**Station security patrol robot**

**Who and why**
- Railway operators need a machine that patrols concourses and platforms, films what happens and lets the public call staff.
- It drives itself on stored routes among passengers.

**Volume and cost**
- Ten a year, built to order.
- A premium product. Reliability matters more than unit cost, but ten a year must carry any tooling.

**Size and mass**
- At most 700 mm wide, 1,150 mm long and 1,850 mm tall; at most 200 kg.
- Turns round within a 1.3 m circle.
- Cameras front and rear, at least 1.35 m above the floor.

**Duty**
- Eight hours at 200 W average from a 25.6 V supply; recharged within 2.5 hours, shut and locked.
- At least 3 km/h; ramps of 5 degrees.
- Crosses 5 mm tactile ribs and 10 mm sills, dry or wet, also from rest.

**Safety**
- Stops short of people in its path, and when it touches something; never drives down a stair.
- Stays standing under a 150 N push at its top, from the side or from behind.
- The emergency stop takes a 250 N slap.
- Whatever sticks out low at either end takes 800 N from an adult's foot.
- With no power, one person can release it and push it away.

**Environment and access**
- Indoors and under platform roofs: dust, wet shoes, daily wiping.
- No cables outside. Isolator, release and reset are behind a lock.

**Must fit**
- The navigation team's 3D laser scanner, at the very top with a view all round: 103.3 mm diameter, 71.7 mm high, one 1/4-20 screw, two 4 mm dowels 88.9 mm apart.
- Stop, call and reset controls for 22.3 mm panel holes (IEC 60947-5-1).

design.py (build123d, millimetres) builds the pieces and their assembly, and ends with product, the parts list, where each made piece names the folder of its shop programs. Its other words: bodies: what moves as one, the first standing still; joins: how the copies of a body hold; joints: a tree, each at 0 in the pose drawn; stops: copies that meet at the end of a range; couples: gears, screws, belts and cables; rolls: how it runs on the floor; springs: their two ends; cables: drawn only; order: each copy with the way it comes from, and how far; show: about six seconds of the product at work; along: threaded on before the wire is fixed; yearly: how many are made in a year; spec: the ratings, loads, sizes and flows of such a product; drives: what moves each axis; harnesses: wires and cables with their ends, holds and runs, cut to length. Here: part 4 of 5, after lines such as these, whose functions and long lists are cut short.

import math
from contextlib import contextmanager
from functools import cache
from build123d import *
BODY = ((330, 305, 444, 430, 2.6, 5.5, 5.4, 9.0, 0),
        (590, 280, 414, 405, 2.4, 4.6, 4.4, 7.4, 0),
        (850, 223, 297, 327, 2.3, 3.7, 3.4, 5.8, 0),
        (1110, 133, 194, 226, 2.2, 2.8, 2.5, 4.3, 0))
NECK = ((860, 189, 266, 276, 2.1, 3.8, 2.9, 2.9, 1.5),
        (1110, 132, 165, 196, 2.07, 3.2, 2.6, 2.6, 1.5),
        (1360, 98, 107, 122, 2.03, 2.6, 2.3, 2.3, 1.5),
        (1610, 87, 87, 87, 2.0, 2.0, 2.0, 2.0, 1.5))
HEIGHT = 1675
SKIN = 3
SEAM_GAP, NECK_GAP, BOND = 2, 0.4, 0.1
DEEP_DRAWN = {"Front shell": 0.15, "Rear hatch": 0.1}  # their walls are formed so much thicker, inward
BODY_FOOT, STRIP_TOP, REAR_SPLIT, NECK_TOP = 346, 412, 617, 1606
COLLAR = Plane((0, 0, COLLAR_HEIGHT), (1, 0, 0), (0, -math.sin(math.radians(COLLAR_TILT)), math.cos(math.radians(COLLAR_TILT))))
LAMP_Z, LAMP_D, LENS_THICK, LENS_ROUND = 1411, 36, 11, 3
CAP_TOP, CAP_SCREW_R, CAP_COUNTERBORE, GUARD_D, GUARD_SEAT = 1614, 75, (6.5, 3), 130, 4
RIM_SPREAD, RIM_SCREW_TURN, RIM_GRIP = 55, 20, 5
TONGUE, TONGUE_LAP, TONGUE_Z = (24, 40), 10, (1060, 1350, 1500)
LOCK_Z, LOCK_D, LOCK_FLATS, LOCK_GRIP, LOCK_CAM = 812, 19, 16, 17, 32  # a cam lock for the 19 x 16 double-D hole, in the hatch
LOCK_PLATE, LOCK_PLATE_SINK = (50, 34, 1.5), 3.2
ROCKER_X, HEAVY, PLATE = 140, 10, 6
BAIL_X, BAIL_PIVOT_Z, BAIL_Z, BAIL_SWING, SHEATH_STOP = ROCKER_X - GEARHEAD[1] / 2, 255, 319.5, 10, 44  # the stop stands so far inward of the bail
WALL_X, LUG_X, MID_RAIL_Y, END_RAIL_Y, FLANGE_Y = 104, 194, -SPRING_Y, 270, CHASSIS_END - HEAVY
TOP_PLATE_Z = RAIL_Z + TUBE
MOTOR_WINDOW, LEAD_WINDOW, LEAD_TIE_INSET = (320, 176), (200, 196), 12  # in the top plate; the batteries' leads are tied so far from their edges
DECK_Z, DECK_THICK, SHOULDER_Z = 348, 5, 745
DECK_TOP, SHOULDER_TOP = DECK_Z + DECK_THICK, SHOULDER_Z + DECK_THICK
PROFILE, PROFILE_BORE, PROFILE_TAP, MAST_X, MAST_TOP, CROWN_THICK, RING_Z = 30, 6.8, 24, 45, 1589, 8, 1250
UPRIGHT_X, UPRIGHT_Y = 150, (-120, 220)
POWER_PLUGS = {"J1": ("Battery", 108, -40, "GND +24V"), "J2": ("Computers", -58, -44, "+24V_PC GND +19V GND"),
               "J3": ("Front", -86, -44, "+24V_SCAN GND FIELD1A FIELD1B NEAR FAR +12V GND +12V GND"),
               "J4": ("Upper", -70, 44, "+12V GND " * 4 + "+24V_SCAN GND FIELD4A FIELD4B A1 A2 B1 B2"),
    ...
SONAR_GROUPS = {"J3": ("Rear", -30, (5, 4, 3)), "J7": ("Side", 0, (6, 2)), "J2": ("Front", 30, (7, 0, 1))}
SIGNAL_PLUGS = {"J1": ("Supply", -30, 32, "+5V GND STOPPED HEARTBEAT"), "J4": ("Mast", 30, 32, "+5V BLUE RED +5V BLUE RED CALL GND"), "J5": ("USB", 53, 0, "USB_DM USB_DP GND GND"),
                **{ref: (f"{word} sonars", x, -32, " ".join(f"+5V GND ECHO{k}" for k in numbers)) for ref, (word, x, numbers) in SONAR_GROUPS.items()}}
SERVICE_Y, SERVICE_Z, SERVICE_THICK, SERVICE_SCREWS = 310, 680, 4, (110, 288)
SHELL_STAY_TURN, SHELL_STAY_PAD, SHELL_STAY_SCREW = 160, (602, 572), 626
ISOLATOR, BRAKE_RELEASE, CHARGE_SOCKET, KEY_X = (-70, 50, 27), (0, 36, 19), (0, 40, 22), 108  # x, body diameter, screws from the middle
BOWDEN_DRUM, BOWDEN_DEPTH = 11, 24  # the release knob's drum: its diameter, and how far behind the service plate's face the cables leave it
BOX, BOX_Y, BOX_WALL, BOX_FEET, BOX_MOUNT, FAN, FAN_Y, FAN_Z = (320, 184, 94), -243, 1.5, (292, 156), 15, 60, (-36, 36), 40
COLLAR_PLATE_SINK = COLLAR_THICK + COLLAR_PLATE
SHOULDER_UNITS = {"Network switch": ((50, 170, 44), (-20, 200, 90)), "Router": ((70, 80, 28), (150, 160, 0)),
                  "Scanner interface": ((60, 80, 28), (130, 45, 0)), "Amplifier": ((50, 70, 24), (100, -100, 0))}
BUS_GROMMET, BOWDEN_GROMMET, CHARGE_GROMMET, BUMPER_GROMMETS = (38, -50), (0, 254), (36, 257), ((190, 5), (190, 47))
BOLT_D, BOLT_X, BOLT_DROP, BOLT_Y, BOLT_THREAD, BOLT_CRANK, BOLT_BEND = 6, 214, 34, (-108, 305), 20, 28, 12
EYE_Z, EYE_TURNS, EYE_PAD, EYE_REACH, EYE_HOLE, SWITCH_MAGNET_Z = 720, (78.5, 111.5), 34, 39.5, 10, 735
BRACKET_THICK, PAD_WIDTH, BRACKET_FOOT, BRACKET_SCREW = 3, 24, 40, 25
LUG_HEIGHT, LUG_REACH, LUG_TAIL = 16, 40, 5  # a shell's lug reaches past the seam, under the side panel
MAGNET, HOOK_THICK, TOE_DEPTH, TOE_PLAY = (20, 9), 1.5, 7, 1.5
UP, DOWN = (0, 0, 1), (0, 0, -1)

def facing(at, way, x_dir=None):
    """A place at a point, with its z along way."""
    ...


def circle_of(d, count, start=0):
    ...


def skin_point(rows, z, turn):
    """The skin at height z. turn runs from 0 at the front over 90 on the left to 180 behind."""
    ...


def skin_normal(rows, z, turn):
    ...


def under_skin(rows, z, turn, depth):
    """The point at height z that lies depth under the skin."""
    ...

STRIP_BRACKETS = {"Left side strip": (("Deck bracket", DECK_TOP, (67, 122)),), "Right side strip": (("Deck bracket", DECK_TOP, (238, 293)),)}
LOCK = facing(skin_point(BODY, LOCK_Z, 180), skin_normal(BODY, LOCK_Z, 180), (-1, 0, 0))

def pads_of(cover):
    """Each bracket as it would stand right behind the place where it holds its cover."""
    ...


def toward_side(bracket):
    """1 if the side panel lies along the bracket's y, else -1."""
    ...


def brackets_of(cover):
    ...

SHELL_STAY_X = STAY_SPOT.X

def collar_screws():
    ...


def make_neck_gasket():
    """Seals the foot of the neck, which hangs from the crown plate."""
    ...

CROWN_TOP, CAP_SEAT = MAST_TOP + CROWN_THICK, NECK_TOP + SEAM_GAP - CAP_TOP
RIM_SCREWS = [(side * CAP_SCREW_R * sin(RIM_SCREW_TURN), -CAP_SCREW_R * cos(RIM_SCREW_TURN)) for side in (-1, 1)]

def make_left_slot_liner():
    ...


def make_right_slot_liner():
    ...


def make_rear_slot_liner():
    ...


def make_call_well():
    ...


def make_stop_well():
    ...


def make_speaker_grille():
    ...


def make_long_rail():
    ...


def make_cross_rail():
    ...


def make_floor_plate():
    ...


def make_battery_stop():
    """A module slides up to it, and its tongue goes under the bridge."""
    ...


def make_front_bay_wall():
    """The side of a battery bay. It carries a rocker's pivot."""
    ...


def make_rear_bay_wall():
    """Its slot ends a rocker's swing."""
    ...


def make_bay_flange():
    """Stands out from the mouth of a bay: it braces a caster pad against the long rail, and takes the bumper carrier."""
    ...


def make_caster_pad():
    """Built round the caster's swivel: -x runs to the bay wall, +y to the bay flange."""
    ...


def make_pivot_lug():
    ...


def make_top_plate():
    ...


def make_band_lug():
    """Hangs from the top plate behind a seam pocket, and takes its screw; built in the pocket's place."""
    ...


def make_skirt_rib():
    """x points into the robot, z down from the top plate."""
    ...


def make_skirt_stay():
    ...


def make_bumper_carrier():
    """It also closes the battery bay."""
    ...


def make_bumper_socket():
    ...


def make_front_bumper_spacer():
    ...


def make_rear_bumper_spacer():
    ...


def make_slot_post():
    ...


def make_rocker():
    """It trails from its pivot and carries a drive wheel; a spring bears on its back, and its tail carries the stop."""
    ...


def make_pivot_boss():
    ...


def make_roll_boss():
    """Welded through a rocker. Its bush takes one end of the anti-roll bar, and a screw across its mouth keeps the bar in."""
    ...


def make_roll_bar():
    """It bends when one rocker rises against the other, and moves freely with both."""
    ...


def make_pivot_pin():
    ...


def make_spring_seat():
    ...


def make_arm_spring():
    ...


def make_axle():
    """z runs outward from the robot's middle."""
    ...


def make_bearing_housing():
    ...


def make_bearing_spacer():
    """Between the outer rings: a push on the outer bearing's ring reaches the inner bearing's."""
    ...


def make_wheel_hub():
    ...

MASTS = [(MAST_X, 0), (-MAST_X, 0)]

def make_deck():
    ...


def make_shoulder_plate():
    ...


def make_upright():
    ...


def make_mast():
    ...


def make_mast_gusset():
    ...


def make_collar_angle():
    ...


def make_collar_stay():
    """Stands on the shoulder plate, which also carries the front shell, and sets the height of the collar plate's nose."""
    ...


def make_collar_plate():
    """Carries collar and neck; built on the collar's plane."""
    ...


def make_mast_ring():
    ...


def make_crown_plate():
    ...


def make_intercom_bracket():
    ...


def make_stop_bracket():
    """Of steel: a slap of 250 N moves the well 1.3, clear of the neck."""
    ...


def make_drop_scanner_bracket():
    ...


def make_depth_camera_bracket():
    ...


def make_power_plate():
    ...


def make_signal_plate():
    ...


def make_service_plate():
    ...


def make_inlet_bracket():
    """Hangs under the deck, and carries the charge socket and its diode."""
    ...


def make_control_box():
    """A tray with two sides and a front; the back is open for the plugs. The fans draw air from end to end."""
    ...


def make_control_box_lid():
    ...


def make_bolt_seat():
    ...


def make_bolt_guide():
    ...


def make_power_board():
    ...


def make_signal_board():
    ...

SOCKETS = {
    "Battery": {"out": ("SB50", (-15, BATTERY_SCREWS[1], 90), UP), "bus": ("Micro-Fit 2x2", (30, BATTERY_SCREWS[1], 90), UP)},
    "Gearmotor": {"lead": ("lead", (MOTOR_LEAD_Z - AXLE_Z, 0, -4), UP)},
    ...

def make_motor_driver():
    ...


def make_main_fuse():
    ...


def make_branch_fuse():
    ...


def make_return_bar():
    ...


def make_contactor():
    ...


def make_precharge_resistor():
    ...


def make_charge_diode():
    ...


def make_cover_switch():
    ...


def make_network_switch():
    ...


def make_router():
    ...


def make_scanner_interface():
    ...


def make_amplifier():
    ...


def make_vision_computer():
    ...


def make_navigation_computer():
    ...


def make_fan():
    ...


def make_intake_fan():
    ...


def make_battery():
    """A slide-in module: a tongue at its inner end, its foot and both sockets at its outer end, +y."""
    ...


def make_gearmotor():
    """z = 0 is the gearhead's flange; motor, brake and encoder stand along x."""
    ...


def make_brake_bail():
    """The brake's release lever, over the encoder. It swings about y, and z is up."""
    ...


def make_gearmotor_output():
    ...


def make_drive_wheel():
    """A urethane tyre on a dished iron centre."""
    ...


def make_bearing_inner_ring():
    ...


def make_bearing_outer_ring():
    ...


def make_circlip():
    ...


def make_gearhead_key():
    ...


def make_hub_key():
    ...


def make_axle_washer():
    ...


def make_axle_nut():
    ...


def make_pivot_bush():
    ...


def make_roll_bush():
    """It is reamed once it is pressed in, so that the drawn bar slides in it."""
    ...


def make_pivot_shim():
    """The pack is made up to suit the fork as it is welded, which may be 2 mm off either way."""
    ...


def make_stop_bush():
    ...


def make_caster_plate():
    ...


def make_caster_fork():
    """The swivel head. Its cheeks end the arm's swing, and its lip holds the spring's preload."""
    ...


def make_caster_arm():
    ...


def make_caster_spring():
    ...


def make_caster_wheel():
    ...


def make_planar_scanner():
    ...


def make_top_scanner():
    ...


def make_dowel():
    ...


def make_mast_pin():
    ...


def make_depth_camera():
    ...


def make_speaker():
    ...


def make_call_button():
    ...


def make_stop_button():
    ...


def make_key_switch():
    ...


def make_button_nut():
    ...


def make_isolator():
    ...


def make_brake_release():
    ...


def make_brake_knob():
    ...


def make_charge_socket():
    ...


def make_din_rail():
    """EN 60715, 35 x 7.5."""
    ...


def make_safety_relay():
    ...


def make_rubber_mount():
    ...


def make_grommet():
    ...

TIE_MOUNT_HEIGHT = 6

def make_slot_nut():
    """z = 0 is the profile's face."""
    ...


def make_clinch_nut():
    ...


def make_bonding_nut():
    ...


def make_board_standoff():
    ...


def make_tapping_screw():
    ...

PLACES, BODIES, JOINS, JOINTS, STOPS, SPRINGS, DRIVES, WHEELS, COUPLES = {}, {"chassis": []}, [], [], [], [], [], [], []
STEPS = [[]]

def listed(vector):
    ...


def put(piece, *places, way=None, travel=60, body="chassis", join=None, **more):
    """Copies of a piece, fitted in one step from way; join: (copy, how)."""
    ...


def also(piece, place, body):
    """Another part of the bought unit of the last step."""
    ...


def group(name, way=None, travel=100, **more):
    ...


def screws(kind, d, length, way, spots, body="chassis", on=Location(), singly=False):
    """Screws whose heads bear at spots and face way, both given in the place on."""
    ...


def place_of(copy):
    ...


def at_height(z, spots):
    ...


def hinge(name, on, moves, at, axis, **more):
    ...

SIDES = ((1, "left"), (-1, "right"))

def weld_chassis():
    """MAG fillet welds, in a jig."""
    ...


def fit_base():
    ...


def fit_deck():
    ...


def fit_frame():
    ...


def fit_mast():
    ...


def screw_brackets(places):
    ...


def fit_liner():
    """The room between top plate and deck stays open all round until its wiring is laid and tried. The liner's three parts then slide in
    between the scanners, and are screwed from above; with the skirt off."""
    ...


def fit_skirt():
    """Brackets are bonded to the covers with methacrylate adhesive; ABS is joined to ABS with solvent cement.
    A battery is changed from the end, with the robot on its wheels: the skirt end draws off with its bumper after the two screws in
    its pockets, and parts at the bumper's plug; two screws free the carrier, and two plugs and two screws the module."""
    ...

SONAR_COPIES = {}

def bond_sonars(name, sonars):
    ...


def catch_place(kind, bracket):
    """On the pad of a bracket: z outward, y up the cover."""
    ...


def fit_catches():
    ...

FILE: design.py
def fit_shells():
    """Front and rear shell slide on over brackets that stand on the frame, and are screwed to them through the side openings and the hatch's."""
    for kind, place in (*brackets_of("Rear shell"), *brackets_of("Front shell")):
        put(kind, place, way=UP, travel=10)
        screw_brackets([place])
    for name, (side, _), sonar in zip(STRIP_BRACKETS, SIDES, (2, 6)):
        with group(name.lower(), (side, 0, 0), 250):
            cover = bond_sonars(name, [sonar])
            for kind, place in brackets_of(name):
                put(kind, place, way=(-side, 0, 0), travel=20, join=(cover, "glue"))
        screw_brackets([place for _, place in brackets_of(name)])
    for name, way, ref in (("Rear shell", 1, "J3"), ("Front shell", -1, "J2")):
        lugs = [catch_place(kind, place) * Rot(Z=90 + 90 * toward_side(place)) for kind, place in pads_of(name)]
        with group(name.lower(), (0, way, 0), 250):
            cover = bond_sonars(name, SONAR_GROUPS[ref][2])
            for lug in lugs:
                put("Shell lug", lug, way=-lug.z_axis.direction, travel=20, join=(cover, "glue"))
            if way < 0:
                put("Nose lip", Location(COLLAR), way=COLLAR.z_dir, travel=40, join=(cover, "glue"))
            else:
                put("Shell stay", *[Pos(X=side * SHELL_STAY_X) for side, _ in SIDES], way=(0, -1, 0), travel=20, join=(cover, "glue"))
        for lug in lugs:
            screws("Button", 5, 10, UP, [(LUG_REACH, 0, LUG_TAIL)], on=lug)
    screws("Button", 4, 8, (0, 1, 0), [(side * SHELL_STAY_X, SERVICE_Y + BRACKET_THICK, SHELL_STAY_SCREW) for side, _ in SIDES])


def tongue_place(side, z):
    """Across the neck's seam, moved in until it meets the front half; z points outward."""
    (wide, high), at = TONGUE, under_skin(NECK, z, 90, SKIN)
    normal = Vector(0, 1, 0).cross(under_skin(NECK, z + 1, 90, SKIN) - at).normalized()
    reach = 90 + (wide - TONGUE_LAP) / under_skin(NECK, z, 85, SKIN).Y * 5
    at += normal * (min((under_skin(NECK, z + dz, reach, SKIN) - at).dot(normal) for dz in (-high / 2, 0, high / 2)) - BOND / 2)
    return facing((side * at.X, TONGUE_LAP - wide / 2, at.Z), (side * normal.X, 0, normal.Z), (0, 1, 0))


def fit_neck():
    sloping = Location(COLLAR)
    for name, way, turn in (("Neck front", (0, -1, 0), 0), ("Neck rear", (0, 1, 0), 180)):
        with group(name.lower(), path=[[0, 3.6 * way[1], 0.3], [0, 300 * way[1], 160 if turn else 300]]):
            half = put(name)
            put("Lamp lens", facing(skin_point(NECK, LAMP_Z, turn) + Vector(way) * 2, way), way=way, travel=20, join=(half, "glue"))
            put("Neck rim", Rot(Z=turn) * Pos(Z=CROWN_TOP), way=-Vector(way), travel=90, join=(half, "glue"))
            for side, _ in SIDES if name == "Neck front" else ():
                put("Neck tongue", *[tongue_place(side, z) for z in TONGUE_Z], way=(-side, 0, 0), travel=20, join=(half, "glue"))
        screws("Button", 3, 10, UP, at_height(CROWN_TOP + RIM_GRIP, RIM_SCREWS), on=Rot(Z=turn))
    with group("collar", path=[[0, -6, 18], [0, 0, 900]]):
        collar = put("Collar", sloping)
        put("Insert", *[sloping * facing(spot, DOWN) for spot in collar_screws()], way=-COLLAR.z_dir, travel=15, join=(collar, "press"))
    screws("Button", 4, 12, DOWN, at_height(-COLLAR_PLATE_SINK, collar_screws()), on=sloping)
    with group("neck cap", UP, 90):
        cap = put("Neck cap", Pos(Z=CAP_TOP))
        guard = put("Scanner guard", Pos(Z=CAP_TOP - GUARD_SEAT), way=UP, travel=10, join=(cap, "glue"))
        put("Guard lid", Pos(Z=HEIGHT - SKIN), way=UP, travel=10, join=(guard, "glue"))
    screws("Cap", 3, 20, UP, at_height(CAP_TOP - CAP_COUNTERBORE[1], circle_of(2 * CAP_SCREW_R, 4, 45)))


def inside_panel(side, z, turn, way=1):
    """On a side panel's inner face, under a bond line: z outward, and y to the rear (1) or front (-1)."""
    turn = turn if side > 0 else 360 - turn
    normal = skin_normal(BODY, z, turn)
    return facing(under_skin(BODY, z, turn, SKIN + BOND), normal, Vector(0, way, 0).cross(normal))


def fit_side_panels():
    """A panel is lowered with its toe hooks over the low catch brackets, and tipped in onto its magnets. Its bolt is then screwed home
    through the hatch's opening, so only the hatch's key lets it off again."""
    magnets = iter(range(1, len(PLACES["Pot magnet"]) + 1))
    for side, word in SIDES:
        name, inward = f"{word.capitalize()} side panel", (-side, 0, 0)
        catches = [catch_place(*bracket) * Pos(Z=MAGNET[1]) for bracket in brackets_of(name)]
        tip = {"at": listed(under_skin(BODY, STRIP_TOP, side * 90, -35)), "axis": [0, side, 0], "angle": 2}
        with group(name.lower(), turn=tip, path=[[0, 0, TOE_DEPTH + 1], [side * 200, 0, 0]]):
            cover = put(name)
            for piece, places in (("Toe hook", catches[:2]), ("Panel hook", catches[2:])):
                hooks = put(piece, *places, way=inward, travel=20, join=(cover, "glue"))
                JOINS.extend([hook, f"Pot magnet-{next(magnets)}", "magnet"] for hook in hooks)
            put("Panel eye", *[inside_panel(side, EYE_Z, turn, way) for turn, way in zip(EYE_TURNS, (1, -1))], way=inward, travel=20, join=(cover, "glue"))
            put("Switch magnet", inside_panel(side, SWITCH_MAGNET_Z, 90), way=inward, travel=20, join=(cover, "glue"))
        put("Panel bolt", facing((side * BOLT_X, BOLT_Y[0], SHOULDER_Z - BOLT_DROP), (0, 1, 0), DOWN), way=(0, 1, 0), travel=BOLT_Y[1] - BOLT_Y[0])


def fit_hatch():
    name, inward, out = "Rear hatch", (0, -1, 0), LOCK.z_axis.direction
    with group(name.lower(), path=[[0, 10, 3.5], [0, 200, 0]]):
        cover = put(name, body="hatch")
        put("Panel hook", *[catch_place(*bracket) * Pos(Z=MAGNET[1]) for bracket in brackets_of(name)], way=inward, travel=20, body="hatch", join=(cover, "glue"))
        put("Lock plate", LOCK * Pos(Z=-LOCK_PLATE_SINK), way=-out, travel=10, body="hatch", join=(cover, "glue"))
        lock = [put("Lock barrel", LOCK, way=out, travel=25, body="hatch"), also("Lock plug", LOCK, "lock plug")]
        put("Lock nut", LOCK * Pos(Z=-LOCK_PLATE_SINK - LOCK_PLATE[2] - 3), way=-out, travel=25, body="hatch")
        put("Lock cam", LOCK * Rot(Z=-90), way=-out, travel=10, body="lock plug")
        screws("Button", 4, 6, DOWN, [(0, 0, -LOCK_GRIP - 2)], "lock plug", LOCK)
    # The hatch stands unlocked; a quarter turn locks it. Unlocked, the key is captive, and draws the hatch off its four hooks and magnets
    # with about 40 N. That opens isolator, brake release, reset and the side panels' bolts.
    hinge("hatch lock", "hatch", "lock plug", listed(LOCK.position), listed(LOCK.z_axis.direction), range=[0, 90], holds_by=lock)
    JOINTS.append({"name": "hatch", "type": "slide", "on": "chassis", "moves": "hatch", "at": (0, SERVICE_Y, SERVICE_Z), "axis": (0, 0.94, 0.34), "range": [0, 300], "loose": True})


def release_cables():
    """A half turn of the brake release draws 11 mm of both Bowden wires, and latches. Each sheath bears on a stop on its motor's body,
    and the wire swings the bail inward, square to its pivot: the brakes open, and the robot can be pushed."""
    cables = []
    for side, word in SIDES:
        x, out = side * 5, (side, 0, 0)
        stop = [f"{word} rocker", (side * (BAIL_X - SHEATH_STOP), 0, BAIL_Z), out]
        sheath = [["chassis", (x, SERVICE_Y - BOWDEN_DEPTH, SERVICE_Z - BRAKE_RELEASE[1] / 2), DOWN], ["chassis", (x, BOWDEN_GROMMET[1], DECK_TOP + 60), DOWN],
                  ["chassis", (x, BOWDEN_GROMMET[1], DECK_Z), DOWN], ["chassis", (x, 200, 298), (0, -1, 0)], ["chassis", (x, 60, 315), (0, -1, 0.1)], stop]
        core = [["brake knob", (0, SERVICE_Y - BOWDEN_DEPTH, SERVICE_Z - BOWDEN_DRUM / 2), DOWN], *sheath, [f"{word} bail", (side * BAIL_X, 0, BAIL_Z), out]]
        cables += [{"d": 5, "finish": "black rubber", "through": sheath}, {"d": 1.5, "finish": "steel", "through": core}]
    return cables


# ---------------------------------------------------------------- wiring
# Battery rail, 25.6 V (22 to 29.2; the units on it are wide-range types): each module > its own pole of the isolator > fuse block.
#   With the isolator off the modules are parted, and fuse block and deck are dead. Each module's BMS limits the
#   current that evens out their charge, and reports charge, current and temperature to the navigation computer on a CAN bus of its own.
# Charge rail, 32 A for two hours: charge socket > ideal diode, which keeps the open socket dead > 40 A fuse > isolator > both modules.
# Drive rail, 15 A working: 30 A fuse > two contactors in series > both motor drivers. The second closes first and charges the drivers
#   through 10 ohm (2.9 A) across the first, which follows after 0.3 s. Each driver feeds its motor and reads its Hall sensors and
#   encoder through the motor's lead; the navigation computer commands both over CAN.
# Logic rail, 7 A: 30 A fuse > 15 A branch fuse > power board, which gives
#   24 V, 5 A: vision computer      24 V, 2 A: four planar scanners, intake fan      24 V, 2.5 A: safety relay, contactor coils, brakes
#   19 V, 3 A: navigation computer  12 V, 3 A: switch, router, top scanner, amplifier, two fans      5 V, 3 A: signal board, sonars, lamps
#   24 V, 1 A, never switched: the logic of both motor drivers, with their encoders, speed monitors and CAN
# Stop chain. The safety relay is a configurable one. It gives each driver two safe-torque-off lines, the brake's supply, and leave to
#   run forward (FWD) and back (REV). A driver that loses one ramps down at 1.5 m/s2 and holds; with only one, it is limited to a crawl
#   of 0.08 m/s. It reports SLOW up to 0.3 m/s, which is also the most that it gives in reverse.
#   Protective stop: contactors stay shut and brakes open, and leave returns 2 s after the way is clear. The front field, the front bumper
#   and the drop scanner (no floor within 2.5 m) take FWD away; the rear scanners' fields and the rear bumper take REV. Each tape has its own
#   mat input (pressed, it shorts M to N; a broken wire stops too). So the robot can always crawl away from what stopped it, but not turn
#   on the spot, which needs both. If fields at both ends are filled, only the one that was filled last bars its way.
#   The fields work at every speed. The front one reaches 1.7 m, or 0.4 m while both drivers report SLOW (NEAR, FAR); the rear ones
#   reach 0.4 m behind and beside the robot, past the 0.19 m that its corners sweep. With 0.15 s of delay, a stop takes
#     from 1.03 m/s: 0.51 m on a dry floor, 0.57 on a wet one (mu 0.3), and 1.4 down a wet 5 degree ramp
#     from 0.3 m/s: 0.08 m, 0.08 and 0.15; from a crawl: 14 mm on the level, within the 18 that the bumper's foam gives.
#   Full stop: FWD and REV drop, and 0.8 s later safe torque off, both brakes and both contactors. Stop button and brake release latch it
#   until the key resets it. The charger's plug, either side panel's switch and the watchdog hold it only while they last; the signal board
#   pulses the watchdog's line only while the navigation computer answers within 0.2 s.
#   The relay closes again only if both contactors' mirror contacts are shut; the same loop tells the computers that the drives are stopped.
# Signals: scanners, router and computers on the Ethernet switch; cameras on the vision computer's USB; sonars, lamps, call button
#   and inertial sensor on the signal board, which reports to the navigation computer over USB.

HARNESSES = []
HEAVY_RED, HEAVY_BLACK, PAIR, FIELD = "6 mm2 flex red", "6 mm2 flex black", "red black", "red black green blue"
LEFT, RIGHT, AHEAD, BACK = (1, 0, 0), (-1, 0, 0), (0, -1, 0), (0, 1, 0)
# Free lengths between plugs, ties and forks, in the order of each harness's runs
CUT_LENGTHS = {
    "Batteries": (125, 45, 145, 113, 61, 90, 145, 113, 61, 175, 335, 66, 51, 52, 77, 95), "Battery bus": (195, 170, 113, 61, 105, 170, 113, 61, 180),
    "Isolator to fuse": (120, 320), "Fuse to contactor": (90,), "Precharge a": (77,), "Precharge b": (77,), "Contactor link": (90,), "Branch link": (100,),
    "Charging": (79, 110, 68, 170, 200, 77), "Drive supply": (47, 50, 95, 38, 69, 90, 115, 200), "Left motor": (265, 180, 115, 185),
    "Right motor": (265, 180, 115, 185), "CAN bus": (120, 105, 55, 95, 105), "Drive safety": (50, 50, 85, 44, 90, 115, 95, 110, 195),
    "Logic supply": (90, 120, 115, 40, 295), "Computers": (95, 125, 29, 65, 170), "Front": (85, 80, 80, 100, 230, 60, 55),
    "Rear": (95, 120, 90, 70, 75, 60, 55, 125, 105, 140, 44, 45), "Safety relay": (80, 60, 75, 90), "Relay guards": (190, 50, 60),
    "Covers": (90, 37, 75, 80, 115, 115, 130), "Service": (100, 110, 55, 150, 115, 220, 35, 115),
    "Signal supply": (90, 130, 95, 95, 34, 100, 100, 120, 110, 110, 100),
    "Upper": (95, 105, 75, 32, 65, 75, 50, 185, 155, 75, 28, 100, 85, 95, 26, 80, 130, 175, 160, 90, 160),
    "Data": (140, 100, 95, 100, 125, 105, 105, 105, 160, 160, 160, 165, 175, 170, 195, 145, 120, 175, 115, 115, 115, 240, 225, 155, 155), "Router": (190,),
    "Scanner interface": (255,), "Left rear scanner": (275, 85, 420), "Right rear scanner": (275, 85, 330), "Drop scanner": (190, 80, 110, 245),
    "Top scanner": (235, 145, 115, 105, 275), "Signal USB": (245, 135, 270), "Mast signals": (115, 165, 125, 85, 95, 65, 145, 115, 24, 160, 145, 135),
    "Front bumper lead": (115,), "Front bumper": (155, 240, 120, 320), "Rear bumper lead": (100,), "Rear bumper": (155, 240, 120, 265),
    "Side sonars": (105, 70, 95, 115, 155, 110, 110, 155, 130), "Front sonars": (130, 235, 80, 120, 145, 95, 120, 100, 100, 65),
    "Rear sonars": (130, 220, 75, 85, 120, 95, 140, 105, 100, 65),
}


def plug(copy, key, out=None, lift=0, **more):
    """The end at a bought unit's socket. A ring may leave another way, or lie higher on its stud."""
    kind, at, way = SOCKETS[copy.rpartition("-")[0]][key]
    frame = Plane(place_of(copy))
    return {"name": f"{copy} {key}", "on": copy, "by": kind, "at": listed(frame.from_local_coords(Vector(at) + (0, 0, lift))),
            "out": listed(Vector(out or frame.from_local_coords(way) - frame.origin).normalized()), "row": listed(frame.z_dir * math.copysign(1, at[2]) if "ring" in kind or way[0] else frame.x_dir), **more}


def board_plug(copy, ref, **more):
    return {"name": f"{copy} {ref}", "board": copy, "ref": ref, "keyed": "labelled at plug and socket", **more}


def fork(at, along):
    return {"at": listed(at), "along": listed(Vector(along).normalized())}


def tie(copy, at, along):
    return {"tie": copy, **fork(at, along)}


def after(copy, steps):
    """The list of steps that puts a copy, and the place behind that step."""
    for k, step in enumerate(steps):
        if found := (steps, k + 1) if copy in step.get("put", ()) else after(copy, step.get("steps", ())):
            return found


def mount(on, at, along, d, normal=UP):
    """A tie mount for a bundle d across, stuck on a copy as soon as that is fitted, or on the chassis once it is coated."""
    copy = put("Tie mount", facing(at, normal, along), way=normal, travel=8, join=(on, "glue"))
    steps, place = after("Top plate-1" if "rail" in on else on, STEPS[0])
    steps.insert(place, STEPS[0].pop())
    return tie(copy, Vector(at) + Vector(normal) * (TIE_MOUNT_HEIGHT + d / 2), along)


def on_deck(x, y, along, d=6):
    return mount("Deck-1", (x, y, DECK_TOP), along, d)


def on_shoulder(x, y, along, d=6):
    return mount("Shoulder plate-1", (x, y, SHOULDER_TOP), along, d)


def on_lid(x, y, along):
    return mount("Control box lid-1", (x, y, DECK_TOP + BOX_MOUNT + BOX[2] + 2 * BOX_WALL), along, 4.4)


def on_side_plate(side, y, z, along, d=6):
    return mount("Power plate-1" if side > 0 else "Signal plate-1", (side * (UPRIGHT_X + PROFILE / 2 + 3), y, z), along, d, (side, 0, 0))


def behind_side_plate(side, y, z, along, d):
    return mount("Power plate-1" if side > 0 else "Signal plate-1", (side * (UPRIGHT_X + PROFILE / 2), y, z), along, d, (-side, 0, 0))


def in_shell(name, z, turn, way, d):
    """Inside a shell, with the bundle running the way of rising (1) or falling (-1) turns."""
    normal, at = skin_normal(BODY, z, turn), under_skin(BODY, z, turn, SKIN)
    spread = 19 / (skin_point(BODY, z, turn + 1) - skin_point(BODY, z, turn - 1)).length
    sag = min((under_skin(BODY, z + dz, turn + dt, SKIN) - at).dot(normal) for dz in (-9.5, 9.5) for dt in (-spread, spread))
    return mount(f"{name}-1", at + normal * (sag - DEEP_DRAWN.get(name, BOND / 2)), Vector(UP).cross(normal) * way, d, -normal)


def on_service_plate(x, z, along, d=5.2):
    return mount("Service plate-1", (x, SERVICE_Y - SERVICE_THICK, z), along, d, AHEAD)


def up_mast(side, face, d, *heights, along=UP):
    """Ties round a mast, with the bundle on its outer (1) or inner (-1) face, beside the slot."""
    return [tie("Mast-1" if side > 0 else "Mast-2", (side * (MAST_X + face * (PROFILE + d) / 2), 7, z), along) for z in heights]


def wire(net, start, end, size, amps, pins=(1, 1)):
    return [net, f"{start['name']}.{pins[0]}", f"{end['name']}.{pins[1]}", size, amps]

def fan_out(start, size, *loads):
    """Wires from a board's plug, pin after pin, to each (end, colours, amps)."""
    nets = {"Power board-1": POWER_PLUGS, "Signal board-1": SIGNAL_PLUGS}[start["board"]][start["ref"]][3].split()
    pins = [(end, pin, colour, amps) for end, colours, amps in loads for pin, colour in enumerate(colours.split(), 1)]
    return [wire(net, start, end, f"{size} {colour}", amps, (k, pin)) for k, (net, (end, pin, colour, amps)) in enumerate(zip(nets, pins, strict=True), 1)]


def cable(kind, d, start, end, **more):
    return {"kind": kind, "d": d, "from": start["name"], "to": end["name"], **more}


def patch(start, end):
    return cable("Cat6 slim patch cable", 3.8, start, end)


def harness(name, *runs, wires=(), cables=(), covers=(), step=None):
    """Laid after that step, or after the last so far. A run lists ends, holds and points; covers belong to the first runs."""
    lengths, ends, holds, laid = iter(CUT_LENGTHS.get(name, ())), {}, [], []
    for k, run in enumerate(runs):
        via = []
        for stop in run:
            if isinstance(stop, tuple):
                via.append(list(stop))
            elif "name" in stop:
                ends[stop["name"]] = {key: value for key, value in stop.items() if key != "name"}
                via.append(stop["name"])
            else:
                holds += [stop] * (stop not in holds)
                via.append(f"h{holds.index(stop) + 1}")
            if isinstance(stop, dict) and stop is not run[-1]:
                via.append(next(lengths, 0))
        laid.append({"via": via, "cover": covers[k]} if k < len(covers) else via)
    HARNESSES.append({"name": name, "after": step or STEPS[-1][-1]["put"][0], "ends": ends, "holds": {f"h{k}": hold for k, hold in enumerate(holds, 1)},
                      "runs": laid, "wires": list(wires), "cables": list(cables)})


def heavy_link(name, net, amps, *run, size=HEAVY_RED):
    harness(name, run, wires=[wire(net, run[0], run[-1], size, amps)])


def patch_lead(name, *run):
    harness(name, run, cables=[patch(run[0], run[-1])])


def wire_motor(side, word, number):
    lead = plug(f"Gearmotor-{number}", "lead")
    power, encoder = (plug(f"Motor driver-{number}", key, fitted_in_place=True) for key in ("motor", "encoder"))
    split = fork((side * 80, 172, 400), (0, -0.1, 1))
    loop = [(side * x, y, z) for x, y, z in ((188, 22, 289), (214, 85, 279), (190, 148, 267))]  # it flexes as the rocker swings
    anchor = mount("Top plate-1", (side * 140, 170, TOP_PLATE_Z + PLATE), (-side, 0, 0), 12.6)
    phases = (("U", "AWG14 silicone yellow", 13), ("V", "AWG14 silicone green", 13), ("W", "AWG14 silicone blue", 13), ("BRAKE+", "AWG16 silicone red", 0.5), ("BRAKE-", "AWG16 silicone black", 0.5))
    signals = zip("ENC_5V ENC_GND HALL_U HALL_V HALL_W ENC_A ENC_B".split(), "red black yellow green blue white brown".split())
    harness(f"{word} motor", [lead, *loop, anchor, (side * 95, 174, 283), (side * 78, 175, 335), split], [split, (side * 90, 145, 438), power],
            [split, (side * 88, 148, 458), (side * 101, 98, 450), encoder], covers=["braid"],
            wires=[wire(net, lead, power, size, amps, (k, k)) for k, (net, size, amps) in enumerate(phases, 1)],
            cables=[cable("7x0.14 screened robot cable", 5, lead, encoder, cores=[[net, str(k + 5), str(k), colour, 0.1] for k, (net, colour) in enumerate(signals, 1)])])


def from_battery(start, number, d):
    """From a module's socket up through the top plate, and inward over it, held clear of both windows' edges."""
    x, y, _ = start["at"]
    way = math.copysign(1, y)
    on_plate = [("Top plate-1", reach, TOP_PLATE_Z + PLATE) for reach in (END_RAIL_Y - LEAD_WINDOW[1] / 2 - LEAD_TIE_INSET, MOTOR_WINDOW[1] / 2 + LEAD_TIE_INSET)]
    return [start, (x, y - way * 6, 240), *[mount(on, (x, way * reach, z), (0, -way, 0), d) for on, reach, z in (
        (f"Cross rail-{2 * number}", END_RAIL_Y, TOP_PLATE_Z), *on_plate)]]


def can_wires(bus, start, end):
    return [wire(net, start, end, f"AWG24 {colour}", 0.1, (k, k)) for k, (net, colour) in enumerate(((f"{bus}_H", "yellow"), (f"{bus}_L", "green"), ("GND", "black")), 1)]


def wire_drives():
    packs, poles = [plug(f"Battery-{k}", "out") for k in (1, 2)], [plug("Isolator-1", key) for key in ("in1", "in2")]
    returns = [plug("Return bar-1", str(k), out) for k, out in enumerate((AHEAD, (-1, -1, 0), LEFT, LEFT, (1, 1, 0), BACK), 1)]
    low, high, top = fork((0, -42, 305), UP), fork((-16, 42, 388), BACK), fork((-58, 272, 622), (0, -0.3, 1))
    front, rear = (from_battery(pack, k, 9.6) for k, pack in enumerate(packs, 1))
    harness("Batteries", [low, (0, -45, 350), (-10, -32, 386), mount("Mast-2", (PROFILE / 2 - MAST_X, 0, 394), BACK, 12, LEFT), high], [*front, (6, -62, 266), low], [*rear, (-4, -18, 266), low],
            [high, (-20, 95, 415), (-30, 190, 490), (-48, 280, 528), on_service_plate(-52, 565, UP, 9.6), top], *[[top, pole] for pole in poles], [high, returns[0]], [high, (6, 95, 378), returns[1]],
            wires=[row for k in (0, 1) for row in (wire(f"PACK{k + 1}", packs[k], poles[k], HEAVY_RED, 16), wire("GND", packs[k], returns[k], HEAVY_BLACK, 16, (2, 1)))])
    host, split, buses = plug("Navigation computer-1", "batteries"), fork((*BUS_GROMMET, 300), DOWN), [plug(f"Battery-{k}", "bus") for k in (1, 2)]
    front, rear = (from_battery(bus, k, 3.4) for k, bus in enumerate(buses, 1))
    harness("Battery bus", [host, (54, -110, 390), (40, -62, 385), (*BUS_GROMMET, 350), split], [*front, (28, -72, 284), split], [*rear, (36, -30, 270), split], covers=["twisted"] * 3,
            wires=[row for bus in buses for row in can_wires("BMS", host, bus)])
    heavy_link("Isolator to fuse", "ON", 32, plug("Isolator-1", "out"), (-87, 265, 635), on_service_plate(-87, 565, DOWN, 6.4), (-84, 268, 512), (-62, 155, 462), (-60, 102, 392),
               plug("Main fuse-1", "in", RIGHT), size="10 mm2 flex red")
    heavy_link("Fuse to contactor", "FUSED", 22, plug("Main fuse-1", "out1"), (-48, 186, 390), plug("Contactor-1", "a", AHEAD))
    for key, net, x in (("a", "FUSED", -57), ("b", "LINK", -33)):
        heavy_link(f"Precharge {key}", net, 3, plug("Contactor-1", key, BACK, 2.5), (x, 280, 424), plug("Precharge resistor-1", key))
    heavy_link("Contactor link", "LINK", 16, plug("Contactor-1", "b"), (20, 234, 418), plug("Contactor-2", "a"))
    heavy_link("Branch link", "FUSED", 7, plug("Contactor-1", "a", (-1, -1.4, 0), 5), (-84, 198, 412), (-98, 186, 388), plug("Branch fuse-1", "in"))

    inlet, charged, split = plug("Charge socket-1", "power", pitch=12), plug("Main fuse-1", "out2"), fork((30, 258, 318), UP)
    anode, cathode, anchor = plug("Charge diode-1", "in"), plug("Charge diode-1", "out", UP), mount("Deck-1", (-88, 258, DECK_Z), (1, -1, 0), 6.4, DOWN)
    harness("Charging", [inlet, (10, 270, 292), split], [inlet, (-18, 270, 294), (-37, 290, 298), anode], [cathode, (-100, 290, 334), anchor, (-45, 248, 300), (5, 252, 284), split],
            [split, (40, 258, 352), (26, 246, 392), (-4, 200, 386), charged], [split, (32, 254, 350), returns[5]],
            wires=[wire("CHARGER", inlet, anode, "10 mm2 flex red", 32, (2, 1)), wire("CHARGE", cathode, charged, "10 mm2 flex red", 32), wire("GND", inlet, returns[5], "10 mm2 flex black", 32)])

    feeds, drivers = [plug("Contactor-2", "b", AHEAD, 5 * k, name=f"Contactor-2 b{k + 1}") for k in (0, 1)], [plug(f"Motor driver-{k}", "supply") for k in (1, 2)]
    first, second, third = fork((62, 198, 414), (-1, -0.8, 0)), fork((48, 112, 414), (0, -1, 0.3)), fork((42, 80, 430), (-0.2, -1, 0.7))
    harness("Drive supply", [feeds[0], first], [feeds[1], first], [first, (46, 160, 414), second, third], [returns[2], (54, 140, 385), second], [returns[3], (59, 158, 385), second],
            [third, (58, 56, 452), (92, 56, 440), drivers[0]], [third, (5, 56, 455), (-85, 58, 446), drivers[1]],
            wires=[row for k in (0, 1) for row in (wire("DRIVE", feeds[k], drivers[k], HEAVY_RED, 8, (1, 2)), wire("GND", returns[k + 2], drivers[k], HEAVY_BLACK, 8))])
    for number, (side, word) in enumerate(SIDES, 1):
        wire_motor(side, word.capitalize(), number)

    chain, split = [plug(copy, "bus") for copy in ("Navigation computer-1", "Motor driver-1", "Motor driver-2")], fork((86, -50, 422), BACK)
    across = [mount(f"Mast-{k}", (x, -PROFILE / 2, 425), RIGHT, 3.4, AHEAD) for k, (x, _) in enumerate(MASTS, 1)]
    harness("CAN bus", [chain[0], split], [split, (102, 15, 418), chain[1]], [split, *across, (-96, 12, 420), chain[2]], covers=["twisted"] * 3,
            wires=[row for a, b in zip(chain, chain[1:]) for row in can_wires("CAN", a, b)])

    rows, inputs = [plug("Safety relay-1", key, pitch=5) for key in "de"], [plug(f"Motor driver-{k}", "safety") for k in (1, 2)]
    first, second = fork((200, 92, 402), (-1, -0.6, 0)), fork((150, 40, 472), (-0.7, -0.6, 0.3))
    across = [mount(f"Mast-{k}", (x, PROFILE / 2, 478), RIGHT, 5.4, BACK) for k, (x, _) in enumerate(MASTS, 1)]
    lines = (("STO1", "white", 0.02), ("STO2", "brown", 0.02), ("BRAKE_24V", "orange", 0.5), ("FWD", "green", 0.01), ("REV", "blue", 0.01), ("SLOW", "grey", 0.01))
    logic = board_plug("Power board-1", "J12")
    harness("Drive safety", *[[row, first] for row in rows], [first, (164, 78, 406), behind_side_plate(1, 66, 442, (0, -0.5, 1), 7.6), second], [second, (126, 38, 450), inputs[0]],
            [second, *across, (-82, 34, 450), inputs[1]], [logic, (226, 50, 505), (236, 95, 440), first],
            wires=[*fan_out(logic, "AWG22", *[(end, PAIR, 0.7) for end in inputs]),
                   *[wire(f"{word.upper()}_{net}", row, end, f"AWG22 {colour}", amps, (k, k + 2))
                     for (_, word), row, end in zip(SIDES, rows, inputs) for k, (net, colour, amps) in enumerate(lines, 1)]])

    branch, inlet, split = plug("Branch fuse-1", "out"), board_plug("Power board-1", "J1"), fork((62, 297, 405), LEFT)
    harness("Logic supply", [branch, (-92, 290, 392), on_service_plate(-50, 405, LEFT, 4), split], [returns[4], (53, 235, 385), (54, 275, 402), split],
            [split, on_service_plate(100, 405, LEFT, 6.6), (160, 280, 440), (200, 245, 520), (228, 187, 525), inlet],
            wires=[wire("+24V", branch, inlet, "AWG14 silicone red", 7, (1, 2)), wire("GND", returns[4], inlet, "AWG14 silicone black", 7)])


def wire_power_board():
    start = {ref: board_plug("Power board-1", ref) for ref in POWER_PLUGS}
    scanners = [plug(f"Planar scanner-{k}", "dc") for k in (1, 2, 3, 4)]

    vision, navigation, split = plug("Vision computer-1", "dc"), plug("Navigation computer-1", "dc"), fork((112, -84, 366), (-1, -0.5, 0.1))
    harness("Computers", [start["J2"], (200, -14, 495), on_side_plate(1, -30, 440, DOWN), (172, -48, 378), on_deck(138, -76, RIGHT), split], [split, navigation], [split, (40, -95, 372), (4, -112, 408), vision],
            wires=fan_out(start["J2"], "AWG18", (vision, PAIR, 3), (navigation, "orange black", 1.6)))

    fans, first, second = [plug(f"Fan-{k}", "lead") for k in (1, 2)], fork((174, -175, 482), AHEAD), fork((172, -248, 478), AHEAD)
    harness("Front", [start["J3"], (198, -55, 505), on_side_plate(1, -100, 490, AHEAD), first, second, on_lid(110, -312, RIGHT), (30, -372, 450), scanners[0]], [first, fans[1]], [second, fans[0]],
            covers=["braid"], wires=fan_out(start["J3"], "AWG22", (scanners[0], FIELD + " white brown", 0.15), *[(fan, "yellow black", 0.1) for fan in fans]))

    coils, forks = [plug(f"Contactor-{k}", "coil") for k in (1, 2)], [fork((172, 262, 363), BACK), fork((112, 288, 366), RIGHT), fork((-18, 290, 365), RIGHT)]
    on_lip = [mount("Service plate-1", (x, 290, DECK_TOP + SERVICE_THICK), RIGHT, d) for x, d in ((40, 5.4), (-70, 4))]
    harness("Rear", [start["J8"], (200, 122, 497), on_side_plate(1, 120, 440, DOWN, 7.6), (173, 132, 378), on_deck(169, 175, BACK, 7.6), *forks[:2], on_lip[0], forks[2], on_lip[1],
                     (-130, 287, 366), on_deck(-178, 315, (-1, 0.6, 0), 4), (-222, 342, 384), scanners[2]], [forks[0], (215, 335, 380), scanners[1]], [forks[1], coils[1]], [forks[2], coils[0]],
            wires=fan_out(start["J8"], "AWG22", (scanners[1], FIELD, 0.15), (scanners[2], FIELD, 0.15), *[(coil, "violet black grey grey", 0.12) for coil in coils]))

    rows, split = [plug("Safety relay-1", key, pitch=5) for key in "abc"], fork((226, 122, 505), (0, 1, -0.2))
    harness("Safety relay", [start["J7"], (218, 82, 512), split], *[[split, row] for row in rows],
            wires=fan_out(start["J7"], "AWG22", (rows[0], "red black grey grey violet violet", 1.4), (rows[1], "white white brown brown yellow yellow orange orange", 0.05), (rows[2], "green blue " * 3, 0.01)))
    rows, split = [plug("Safety relay-1", key, pitch=5) for key in "fg"], fork((216, 200, 505), (0, 0.4, -1))
    harness("Relay guards", [start["J11"], (216, 105, 552), (246, 165, 552), split], *[[split, row] for row in rows], covers=["braid"],
            wires=fan_out(start["J11"], "AWG22", (rows[0], "white brown green blue grey", 0.01), (rows[1], "white white brown brown yellow yellow orange orange", 0.05)))

    switches, split = [plug(f"Cover switch-{k}", "lead") for k in (1, 2)], fork((176, 38, 715), UP)
    across = [mount("Shoulder plate-1", (x, 54, SHOULDER_Z), RIGHT, 4.4, DOWN) for x in (110, 0, -110)]
    harness("Covers", [start["J13"], (196, 40, 628), on_side_plate(1, 40, 680, UP), split], [split, (190, 8, 734), switches[0]], [split, *across, (-175, 20, 736), switches[1]],
            covers=["braid"] * 3, wires=fan_out(start["J13"], "AWG22", *[(switch, "white white brown brown", 0.05) for switch in switches]))

    key, pilot, release = plug("Key switch-1", "tags", pitch=6), plug("Charge socket-1", "pilot", pitch=6), plug("Brake release-1", "tags", pitch=5)
    first, second = fork((130, 254, 684), (-1, -0.3, 0.2)), fork((85, 240, 696), RIGHT)
    harness("Service", [start["J9"], (198, 145, 625), on_side_plate(1, 195, 650, BACK), (168, 252, 664), first, second],
            [second, (56, 250, 660), *[on_service_plate(45, z, DOWN, 4.4) for z in (580, 470)], (36, 268, 400), (34, 264, 350), (18, 272, 316), pilot],
            [first, key], [second, (15, 236, 692), release], covers=["braid"] * 2,
            wires=fan_out(start["J9"], "AWG22", (key, "red grey", 0.05), *[(contacts, "white white brown brown", 0.05) for contacts in (pilot, release)]))

    signals, intake, split = board_plug("Signal board-1", "J1"), plug("Intake fan-1", "lead"), fork((-122, 80, 736), RIGHT)
    harness("Signal supply", [start["J10"], (196, 80, 628), on_side_plate(1, 80, 680, UP, 5.2), (162, 80, 728), *[mount("Shoulder plate-1", (x, 80, SHOULDER_Z), RIGHT, 5.2, DOWN) for x in (90, 0, -90)], split],
            [split, (-162, 80, 728), on_side_plate(-1, 80, 680, DOWN, 4), (-196, 80, 618), signals],
            [split, (-152, 62, 715), *[behind_side_plate(-1, 30, z, DOWN, 3.2) for z in (650, 545, 440)], (-150, 22, 378), intake],
            covers=["braid"] * 3, wires=fan_out(start["J10"], "AWG22", (signals, "red black white green", 0.5), (intake, "orange black", 0.15)))

    units = [plug(f"{name}-1", "dc") for name in SHOULDER_UNITS]
    stop, speaker, sound = plug("Stop button-1", "tags", pitch=4), plug("Speaker-1", "tags", pitch=8), plug("Amplifier-1", "out")
    top, middle, rear, inner, mast = fork((186, -30, 775), (-0.3, 0, 1)), fork((180, 52, 772), (0, 1, 1)), fork((178, 100, 806), BACK), fork((104, -30, 762), RIGHT), fork((63, 7, 1025), UP)
    harness("Upper", [start["J4"], (202, -21, 628), on_side_plate(1, -25, 680, UP, 8), (189, -30, 738), top], [top, (180, -8, 785), on_shoulder(180, 26, BACK), middle, rear],
            [middle, (165, 56, 805), units[2]], [rear, units[1]], [rear, (130, 115, 818), (75, 170, 826), units[0]], [top, (160, -80, 808), (122, -116, 808), units[3]],
            [top, (165, -30, 784), on_shoulder(130, -30, RIGHT), inner, (72, -8, 785), *up_mast(1, 1, 5.4, 830, 910, 1000), mast], [inner, (92, -55, 792), sound],
            [inner, (66, -72, 762), on_shoulder(50, -135, AHEAD, 4), (15, -215, 758), (-4, -255, 758), scanners[3]], [mast, (58, -40, 1052), (15, -88, 1046), speaker],
            [mast, *up_mast(1, 1, 4.4, 1110), (56, 42, 1150), (15, 92, 1147), stop], covers=["braid"] * 11,
            wires=[*fan_out(start["J4"], "AWG22", *[(unit, "yellow black", 0.7) for unit in units], (scanners[3], FIELD, 0.15), (stop, "white white brown brown", 0.05)),
                   wire("SPEAKER+", sound, speaker, "AWG22 green", 0.8), wire("SPEAKER-", sound, speaker, "AWG22 grey", 0.8, (2, 2))])


def wire_data():
    ports = [plug("Network switch-1", str(k)) for k in range(1, 9)]
    scanners = [plug(f"Planar scanner-{k}", "lan") for k in (1, 2, 3, 4)]
    lan, *usb, audio = (plug("Vision computer-1", key) for key in ("lan", "usb1", "usb2", "usb3", "audio"))
    navigation, line_in = plug("Navigation computer-1", "lan"), plug("Amplifier-1", "in")
    cameras = [plug(copy, "usb") for copy in ("AI camera-1", "AI camera-2", "Depth camera-1")]
    foot, shoulder, switch, head = fork((-30, -62, 510), (0, 0.5, 1)), fork((-14, 2, 805), UP), fork((-36, 125, 885), BACK), fork((-14, 2, 1320), UP)
    harness("Data", [foot, *up_mast(-1, -1, 13, 620, 715), shoulder, *up_mast(-1, -1, 7.4, 900, 1020, 1120, 1220), head], *[[end, (end["at"][0] * 0.8 - 10, -104, 415), foot] for end in (lan, *usb, audio)],
            [navigation, (28, -104, 430), foot], [scanners[0], (-8, -388, 440), on_lid(-30, -310, BACK), on_lid(-30, -170, BACK), foot],
            [shoulder, (-20, 45, 872), switch], *[[switch, port] for port in ports[3:6]], [shoulder, (-22, -40, 866), (-36, -115, 898), cameras[2]], [shoulder, (15, -48, 856), (70, -108, 846), line_in],
            [head, (-2, -30, 1388), cameras[0]], [head, (-2, 30, 1388), cameras[1]],
            cables=[*map(patch, (navigation, lan, scanners[0]), ports[3:6]), *[cable("USB cable", 4, a, b, amps=0.8) for a, b in zip(usb, cameras)], cable("audio coax", 3, audio, line_in)])
    patch_lead("Router", plug("Router-1", "lan"), (112, 160, 852), (55, 190, 862), ports[0])
    patch_lead("Scanner interface", plug("Scanner interface-1", "lan"), (98, 92, 858), (36, 172, 872), ports[1])
    for side, upright, scanner, port, over in ((1, "Upright-2", scanners[1], ports[2], [(120, 250, 850), (25, 215, 880)]), (-1, "Upright-4", scanners[2], ports[7], [(-140, 248, 845), (-105, 213, 862)])):
        ties = [mount(upright, (side * UPRIGHT_X, UPRIGHT_Y[1] + PROFILE / 2, z), UP, 4.2, BACK) for z in (560, 640)]
        patch_lead(f"{'Left' if side > 0 else 'Right'} rear scanner", scanner, (side * 215, 330, 430), *ties, (side * 150, 258, 748), *over, port)
    patch_lead("Drop scanner", scanners[3], (0, -240, 768), on_shoulder(-75, -135, BACK, 4.2), on_shoulder(-92, -62, BACK, 4.2), on_shoulder(-104, 40, BACK, 4.2), (-96, 115, 795), (-80, 168, 860), ports[6])

    run = [plug("Top scanner-1", "lead"), *up_mast(1, -1, 6, 1370, 1230, 1120, 1020, along=DOWN), (22, 8, 940), (28, 36, 898), (90, 42, 868), plug("Scanner interface-1", "head", fitted_in_place=True)]
    harness("Top scanner", run, cables=[cable("Cat6 sensor cable with supply pairs", 5.5, run[0], run[-1], amps=0.7)])
    run = [plug("Navigation computer-1", "usb"), (65, -108, 442), (62, -150, 490), on_lid(15, -235, RIGHT), (-30, -235, 482), on_lid(-110, -235, RIGHT), (-182, -180, 510), (-184, -95, 558), board_plug("Signal board-1", "J5")]
    harness("Signal USB", run, cables=[cable("USB cable", 4, run[0], run[-1], amps=0.1)])

    start, call, lamps = board_plug("Signal board-1", "J4"), plug("Call button-1", "tags", pitch=6), [board_plug(f"Lamp board-{k}", "J1") for k in (1, 2)]
    low, high = fork((-63, 7, 1062), UP), fork((-64, 4, 1332), UP)
    harness("Mast signals", [start, (-200, 14, 618), on_side_plate(-1, -20, 680, UP), (-189, -30, 738), (-176, -29, 780), on_shoulder(-135, -25, LEFT), (-82, -8, 782), *up_mast(-1, 1, 5.4, 830, 910, 1000), low,
                             *up_mast(-1, 1, 4.6, 1200, 1310), high], [low, (-56, -40, 1096), (-12, -82, 1097), call], *[[high, (-55, way * 42, 1352), (-10, way * 74, 1356), lamp] for way, lamp in zip((-1, 1), lamps)],
            covers=["braid"], wires=fan_out(start, "AWG24", *[(lamp, "red blue orange", 0.1) for lamp in lamps], (call, "white black", 0.01)))


def bumper_link(way, word, ref):
    """The plug pair at which a skirt end parts from the chassis, the board's socket, and the wires from there."""
    start = board_plug("Power board-1", ref)
    tail, socket = ({"name": name, "by": "JST SM 4", "body": "chassis", "at": [0, way * 398, 140], "out": out, "row": LEFT} for name, out in (("plug", DOWN), ("socket", UP)))
    tail["mates"], socket["mates"] = f"{word} bumper.socket", f"{word} bumper lead.plug"
    return tail, socket, start, fan_out(start, "AWG24", (socket, "yellow yellow orange orange", 0.05))


BUMPER_LINKS = ((-1, "Front", "J5"), (1, "Rear", "J6"))


def wire_bumpers():
    for (way, word, ref), (x, y) in zip(BUMPER_LINKS, BUMPER_GROMMETS):
        _, socket, start, wires = bumper_link(way, word, ref)
        under_deck = [mount("Deck-1", at, along, 5, DOWN) for at, along in (((115, way * 205, DECK_Z), (1, -way, 0)), ((185, way * 120, DECK_Z), (0, -way, 0)))]
        under_plate = mount("Top plate-1", (70, way * 385, TOP_PLATE_Z), (1, -way, 0), 5, DOWN)
        harness(f"{word} bumper", [socket, (6, way * 402, 205), under_plate, (85, way * 350, 245), (80, way * 275, 318), *under_deck, (x, y + way * 12, 337), (x, y, 375), (202, (y + 26) / 2, 490), start],
                covers=["sleeve"], wires=wires)


def plug_bumpers():
    for number, (way, word, ref) in enumerate(BUMPER_LINKS, 1):
        lead, (tail, _, _, wires) = plug(f"Bumper switch-{number}", "lead"), bumper_link(way, word, ref)
        harness(f"{word} bumper lead", [lead, (0, way * 408, 88), {**tail, "fitted_in_place": True}], covers=["sleeve"], step=f"@{word.lower()} skirt",
                wires=[wire(net, lead, tail, size, amps, (k, k)) for k, (net, _, _, size, amps) in enumerate(wires, 1)])


def wire_sonars():
    """Each shell is wired on the bench; once it is on, its tail is plugged in through the right side opening."""
    units = {k: plug(copy, "pins") for k, copy in SONAR_COPIES.items()}

    def wires(start):
        return fan_out(start, "AWG24", *[(units[k], "red black white", 0.03) for k in SONAR_GROUPS[start["ref"]][2]])

    start, split = board_plug("Signal board-1", "J7"), fork((-196, 20, 385), (-0.4, -0.6, -0.7))
    harness("Side sonars", [start, (-200, 50, 505), on_side_plate(-1, 45, 440, DOWN, 4.4), split], [split, (-245, 2, 370), units[6]],
            [split, on_deck(-205, -80, AHEAD, 3.4), (-180, -142, 362), *[on_deck(x, -138, LEFT, 3.4) for x in (-105, 0, 105)], (180, -142, 362), on_deck(212, -80, BACK, 3.4), (235, -12, 368), units[2]], wires=wires(start))
    # The turns of the ties and forks, in the order of the run
    for name, ref, way, y, turns in (("Front shell", "J2", 1, -80, (303, 311, 328, 353, 10, 30)), ("Rear shell", "J3", -1, 175, (228, 219, 207, 187, 170, 148))):
        fitted, numbers = {"after": f"@{name.lower()}"}, SONAR_GROUPS[ref][2]
        start, last = board_plug("Signal board-1", ref, **fitted), {**on_side_plate(-1, y, 480, (0, -way, 0), 5.2), **fitted}
        ties = [in_shell(name, z, turns[k], way, d) for k, z, d in ((0, 480, 5.2), (2, 425, 4.4), (4, 410, 3.4), (5, 400, 3.4))]
        forks = [fork(under_skin(BODY, z, turns[k], 24), Vector(UP).cross(skin_normal(BODY, z, turns[k])) * way + Vector(0, 0, fall)) for k, z, fall in ((1, 445, -0.6), (3, 410, -0.2))]
        harness(f"{name.split()[0]} sonars", [start, (-200, 50 - way * 45, 508), last, ties[0], forks[0], ties[1], forks[1], *ties[2:], units[numbers[2]]],
                *[[split, units[k]] for split, k in zip(forks, numbers)], wires=wires(start), covers=["ties"], step=SONAR_COPIES[numbers[2]])


for stage in (weld_chassis, fit_base, fit_deck, fit_frame, fit_mast, wire_drives, wire_power_board, wire_data, wire_bumpers, fit_liner, fit_skirt, plug_bumpers,
              fit_shells, wire_sonars, fit_catches, fit_neck, fit_side_panels, fit_hatch):
    stage()


def copies(piece, shape):
    return [place * shape for place in PLACES[piece]]


if __name__ == "__main__":
    assembly = Compound(children=[
        *copies("Floor plate", make_floor_plate()),  # Floor plate
        *copies("Battery stop", make_battery_stop()),  # Battery stop
        *copies("Front bay wall", make_front_bay_wall()),  # Front bay wall
        *copies("Bay flange", make_bay_flange()),  # Bay flange
        *copies("Cross rail", make_cross_rail()),  # Cross rail
        *copies("Rear bay wall", make_rear_bay_wall()),  # Rear bay wall
        *copies("Long rail", make_long_rail()),  # Long rail
        *copies("Pivot lug", make_pivot_lug()),  # Pivot lug
        *copies("Spring seat", make_spring_seat()),  # Spring seat
        *copies("Top plate", make_top_plate()),  # Top plate
        *copies("Skirt rib", make_skirt_rib()),  # Skirt rib
        *copies("Band lug", make_band_lug()),  # Band lug
        *copies("Slot post", make_slot_post()),  # Slot post
        *copies("Rocker", make_rocker()),  # Rocker
        *copies("Pivot boss", make_pivot_boss()),  # Pivot boss
        *copies("Caster pad", make_caster_pad()),  # Caster pad
        *copies("Pivot bush", make_pivot_bush()),  # Pivot bush
        *copies("Roll boss", make_roll_boss()),  # Roll boss
        *copies("Roll bush", make_roll_bush()),  # Roll bush
        *copies("Roll bar", make_roll_bar()),  # Roll bar
        *copies("Caster plate", make_caster_plate()),  # Caster plate
        *copies("Caster fork", make_caster_fork()),  # Caster fork
        *copies("Caster arm", make_caster_arm()),  # Caster arm
        *copies("Caster spring", make_caster_spring()),  # Caster spring
        *copies("Caster wheel", make_caster_wheel()),  # Caster wheel
        *copies("Bearing housing", make_bearing_housing()),  # Bearing housing
        *copies("Axle", make_axle()),  # Axle
        *copies("Bearing spacer", make_bearing_spacer()),  # Bearing spacer
        *copies("Bearing inner ring", make_bearing_inner_ring()),  # Bearing inner ring
        *copies("Bearing outer ring", make_bearing_outer_ring()),  # Bearing outer ring
        *copies("Circlip", make_circlip()),  # Circlip
        *copies("Gearhead key", make_gearhead_key()),  # Gearhead key
        *copies("Hub key", make_hub_key()),  # Hub key
        *copies("Gearmotor", make_gearmotor()),  # Gearmotor
        *copies("Gearmotor output", make_gearmotor_output()),  # Gearmotor output
        *copies("Brake bail", make_brake_bail()),  # Brake bail
        *copies("Pivot shim", make_pivot_shim()),  # Pivot shim
        *copies("Pivot pin", make_pivot_pin()),  # Pivot pin
        *copies("Stop bush", make_stop_bush()),  # Stop bush
        *copies("Arm spring", make_arm_spring()),  # Arm spring
        *copies("Wheel hub", make_wheel_hub()),  # Wheel hub
        *copies("Axle washer", make_axle_washer()),  # Axle washer
        *copies("Axle nut", make_axle_nut()),  # Axle nut
        *copies("Drive wheel", make_drive_wheel()),  # Drive wheel
        *copies("Battery", make_battery()),  # Battery
        *copies("Bumper carrier", make_bumper_carrier()),  # Bumper carrier
        *copies("Bumper socket", make_bumper_socket()),  # Bumper socket
        *copies("Front bumper spacer", make_front_bumper_spacer()),  # Front bumper spacer
        *copies("Rear bumper spacer", make_rear_bumper_spacer()),  # Rear bumper spacer
        *copies("Skirt stay", make_skirt_stay()),  # Skirt stay
        *copies("Deck", make_deck()),  # Deck
        *copies("Grommet", make_grommet()),  # Grommet
        *copies("Upright", make_upright()),  # Upright
        *copies("Mast", make_mast()),  # Mast
        *copies("Planar scanner", make_planar_scanner()),  # Planar scanner
        *copies("Left slot liner", make_left_slot_liner()),  # Left slot liner
        *copies("Right slot liner", make_right_slot_liner()),  # Right slot liner
        *copies("Rear slot liner", make_rear_slot_liner()),  # Rear slot liner
        *copies("Bonding nut", make_bonding_nut()),  # Bonding nut
        *copies("Motor driver", make_motor_driver()),  # Motor driver
        *copies("Main fuse", make_main_fuse()),  # Main fuse
        *copies("Branch fuse", make_branch_fuse()),  # Branch fuse
        *copies("Return bar", make_return_bar()),  # Return bar
        *copies("Contactor", make_contactor()),  # Contactor
        *copies("Precharge resistor", make_precharge_resistor()),  # Precharge resistor
        *copies("Intake fan", make_intake_fan()),  # Intake fan
        *copies("DIN rail", make_din_rail()),  # DIN rail
        *copies("Rubber mount", make_rubber_mount()),  # Rubber mount
        *copies("Control box", make_control_box()),  # Control box
        *copies("Clinch nut", make_clinch_nut()),  # Clinch nut
        *copies("Fan", make_fan()),  # Fan
        *copies("Vision computer", make_vision_computer()),  # Vision computer
        *copies("Navigation computer", make_navigation_computer()),  # Navigation computer
        *copies("Control box lid", make_control_box_lid()),  # Control box lid
        *copies("Service plate", make_service_plate()),  # Service plate
        *copies("Isolator", make_isolator()),  # Isolator
        *copies("Brake release", make_brake_release()),  # Brake release
        *copies("Brake knob", make_brake_knob()),  # Brake knob
        *copies("Inlet bracket", make_inlet_bracket()),  # Inlet bracket
        *copies("Charge diode", make_charge_diode()),  # Charge diode
        *copies("Charge socket", make_charge_socket()),  # Charge socket
        *copies("Key switch", make_key_switch()),  # Key switch
        *copies("Button nut", make_button_nut()),  # Button nut
        *copies("Power plate", make_power_plate()),  # Power plate
        *copies("Board standoff", make_board_standoff()),  # Board standoff
        *copies("Power board", make_power_board()),  # Power board
        *copies("Slot nut", make_slot_nut()),  # Slot nut
        *copies("Signal plate", make_signal_plate()),  # Signal plate
        *copies("Signal board", make_signal_board()),  # Signal board
        *copies("Safety relay", make_safety_relay()),  # Safety relay
        *copies("Shoulder plate", make_shoulder_plate()),  # Shoulder plate
        *copies("Mast gusset", make_mast_gusset()),  # Mast gusset
        *copies("Network switch", make_network_switch()),  # Network switch
        *copies("Router", make_router()),  # Router
        *copies("Scanner interface", make_scanner_interface()),  # Scanner interface
        *copies("Amplifier", make_amplifier()),  # Amplifier
        *copies("Cover switch", make_cover_switch()),  # Cover switch
        *copies("Bolt seat", make_bolt_seat()),  # Bolt seat
        *copies("Bolt guide", make_bolt_guide()),  # Bolt guide
        *copies("Mast pin", make_mast_pin()),  # Mast pin
        *copies("Collar plate", make_collar_plate()),  # Collar plate
        *copies("Neck gasket", make_neck_gasket()),  # Neck gasket
        *copies("Collar angle", make_collar_angle()),  # Collar angle
        *copies("Collar stay", make_collar_stay()),  # Collar stay
        *copies("Drop scanner bracket", make_drop_scanner_bracket()),  # Drop scanner bracket
        *copies("Depth camera bracket", make_depth_camera_bracket()),  # Depth camera bracket
        *copies("Depth camera", make_depth_camera()),  # Depth camera
        *copies("Intercom bracket", make_intercom_bracket()),  # Intercom bracket
        *copies("Speaker grille", make_speaker_grille()),  # Speaker grille
        *copies("Speaker", make_speaker()),  # Speaker
        *copies("Tapping screw", make_tapping_screw()),  # Tapping screw
        *copies("Call well", make_call_well()),  # Call well
        *copies("Call button", make_call_button()),  # Call button
        *copies("Stop bracket", make_stop_bracket()),  # Stop bracket
        *copies("Stop well", make_stop_well()),  # Stop well
        *copies("Stop button", make_stop_button()),  # Stop button
        *copies("Mast ring", make_mast_ring()),  # Mast ring
        *copies("Crown plate", make_crown_plate()),  # Crown plate

        *copies("Dowel", make_dowel()),  # Dowel
        *copies("Top scanner", make_top_scanner()),  # Top scanner
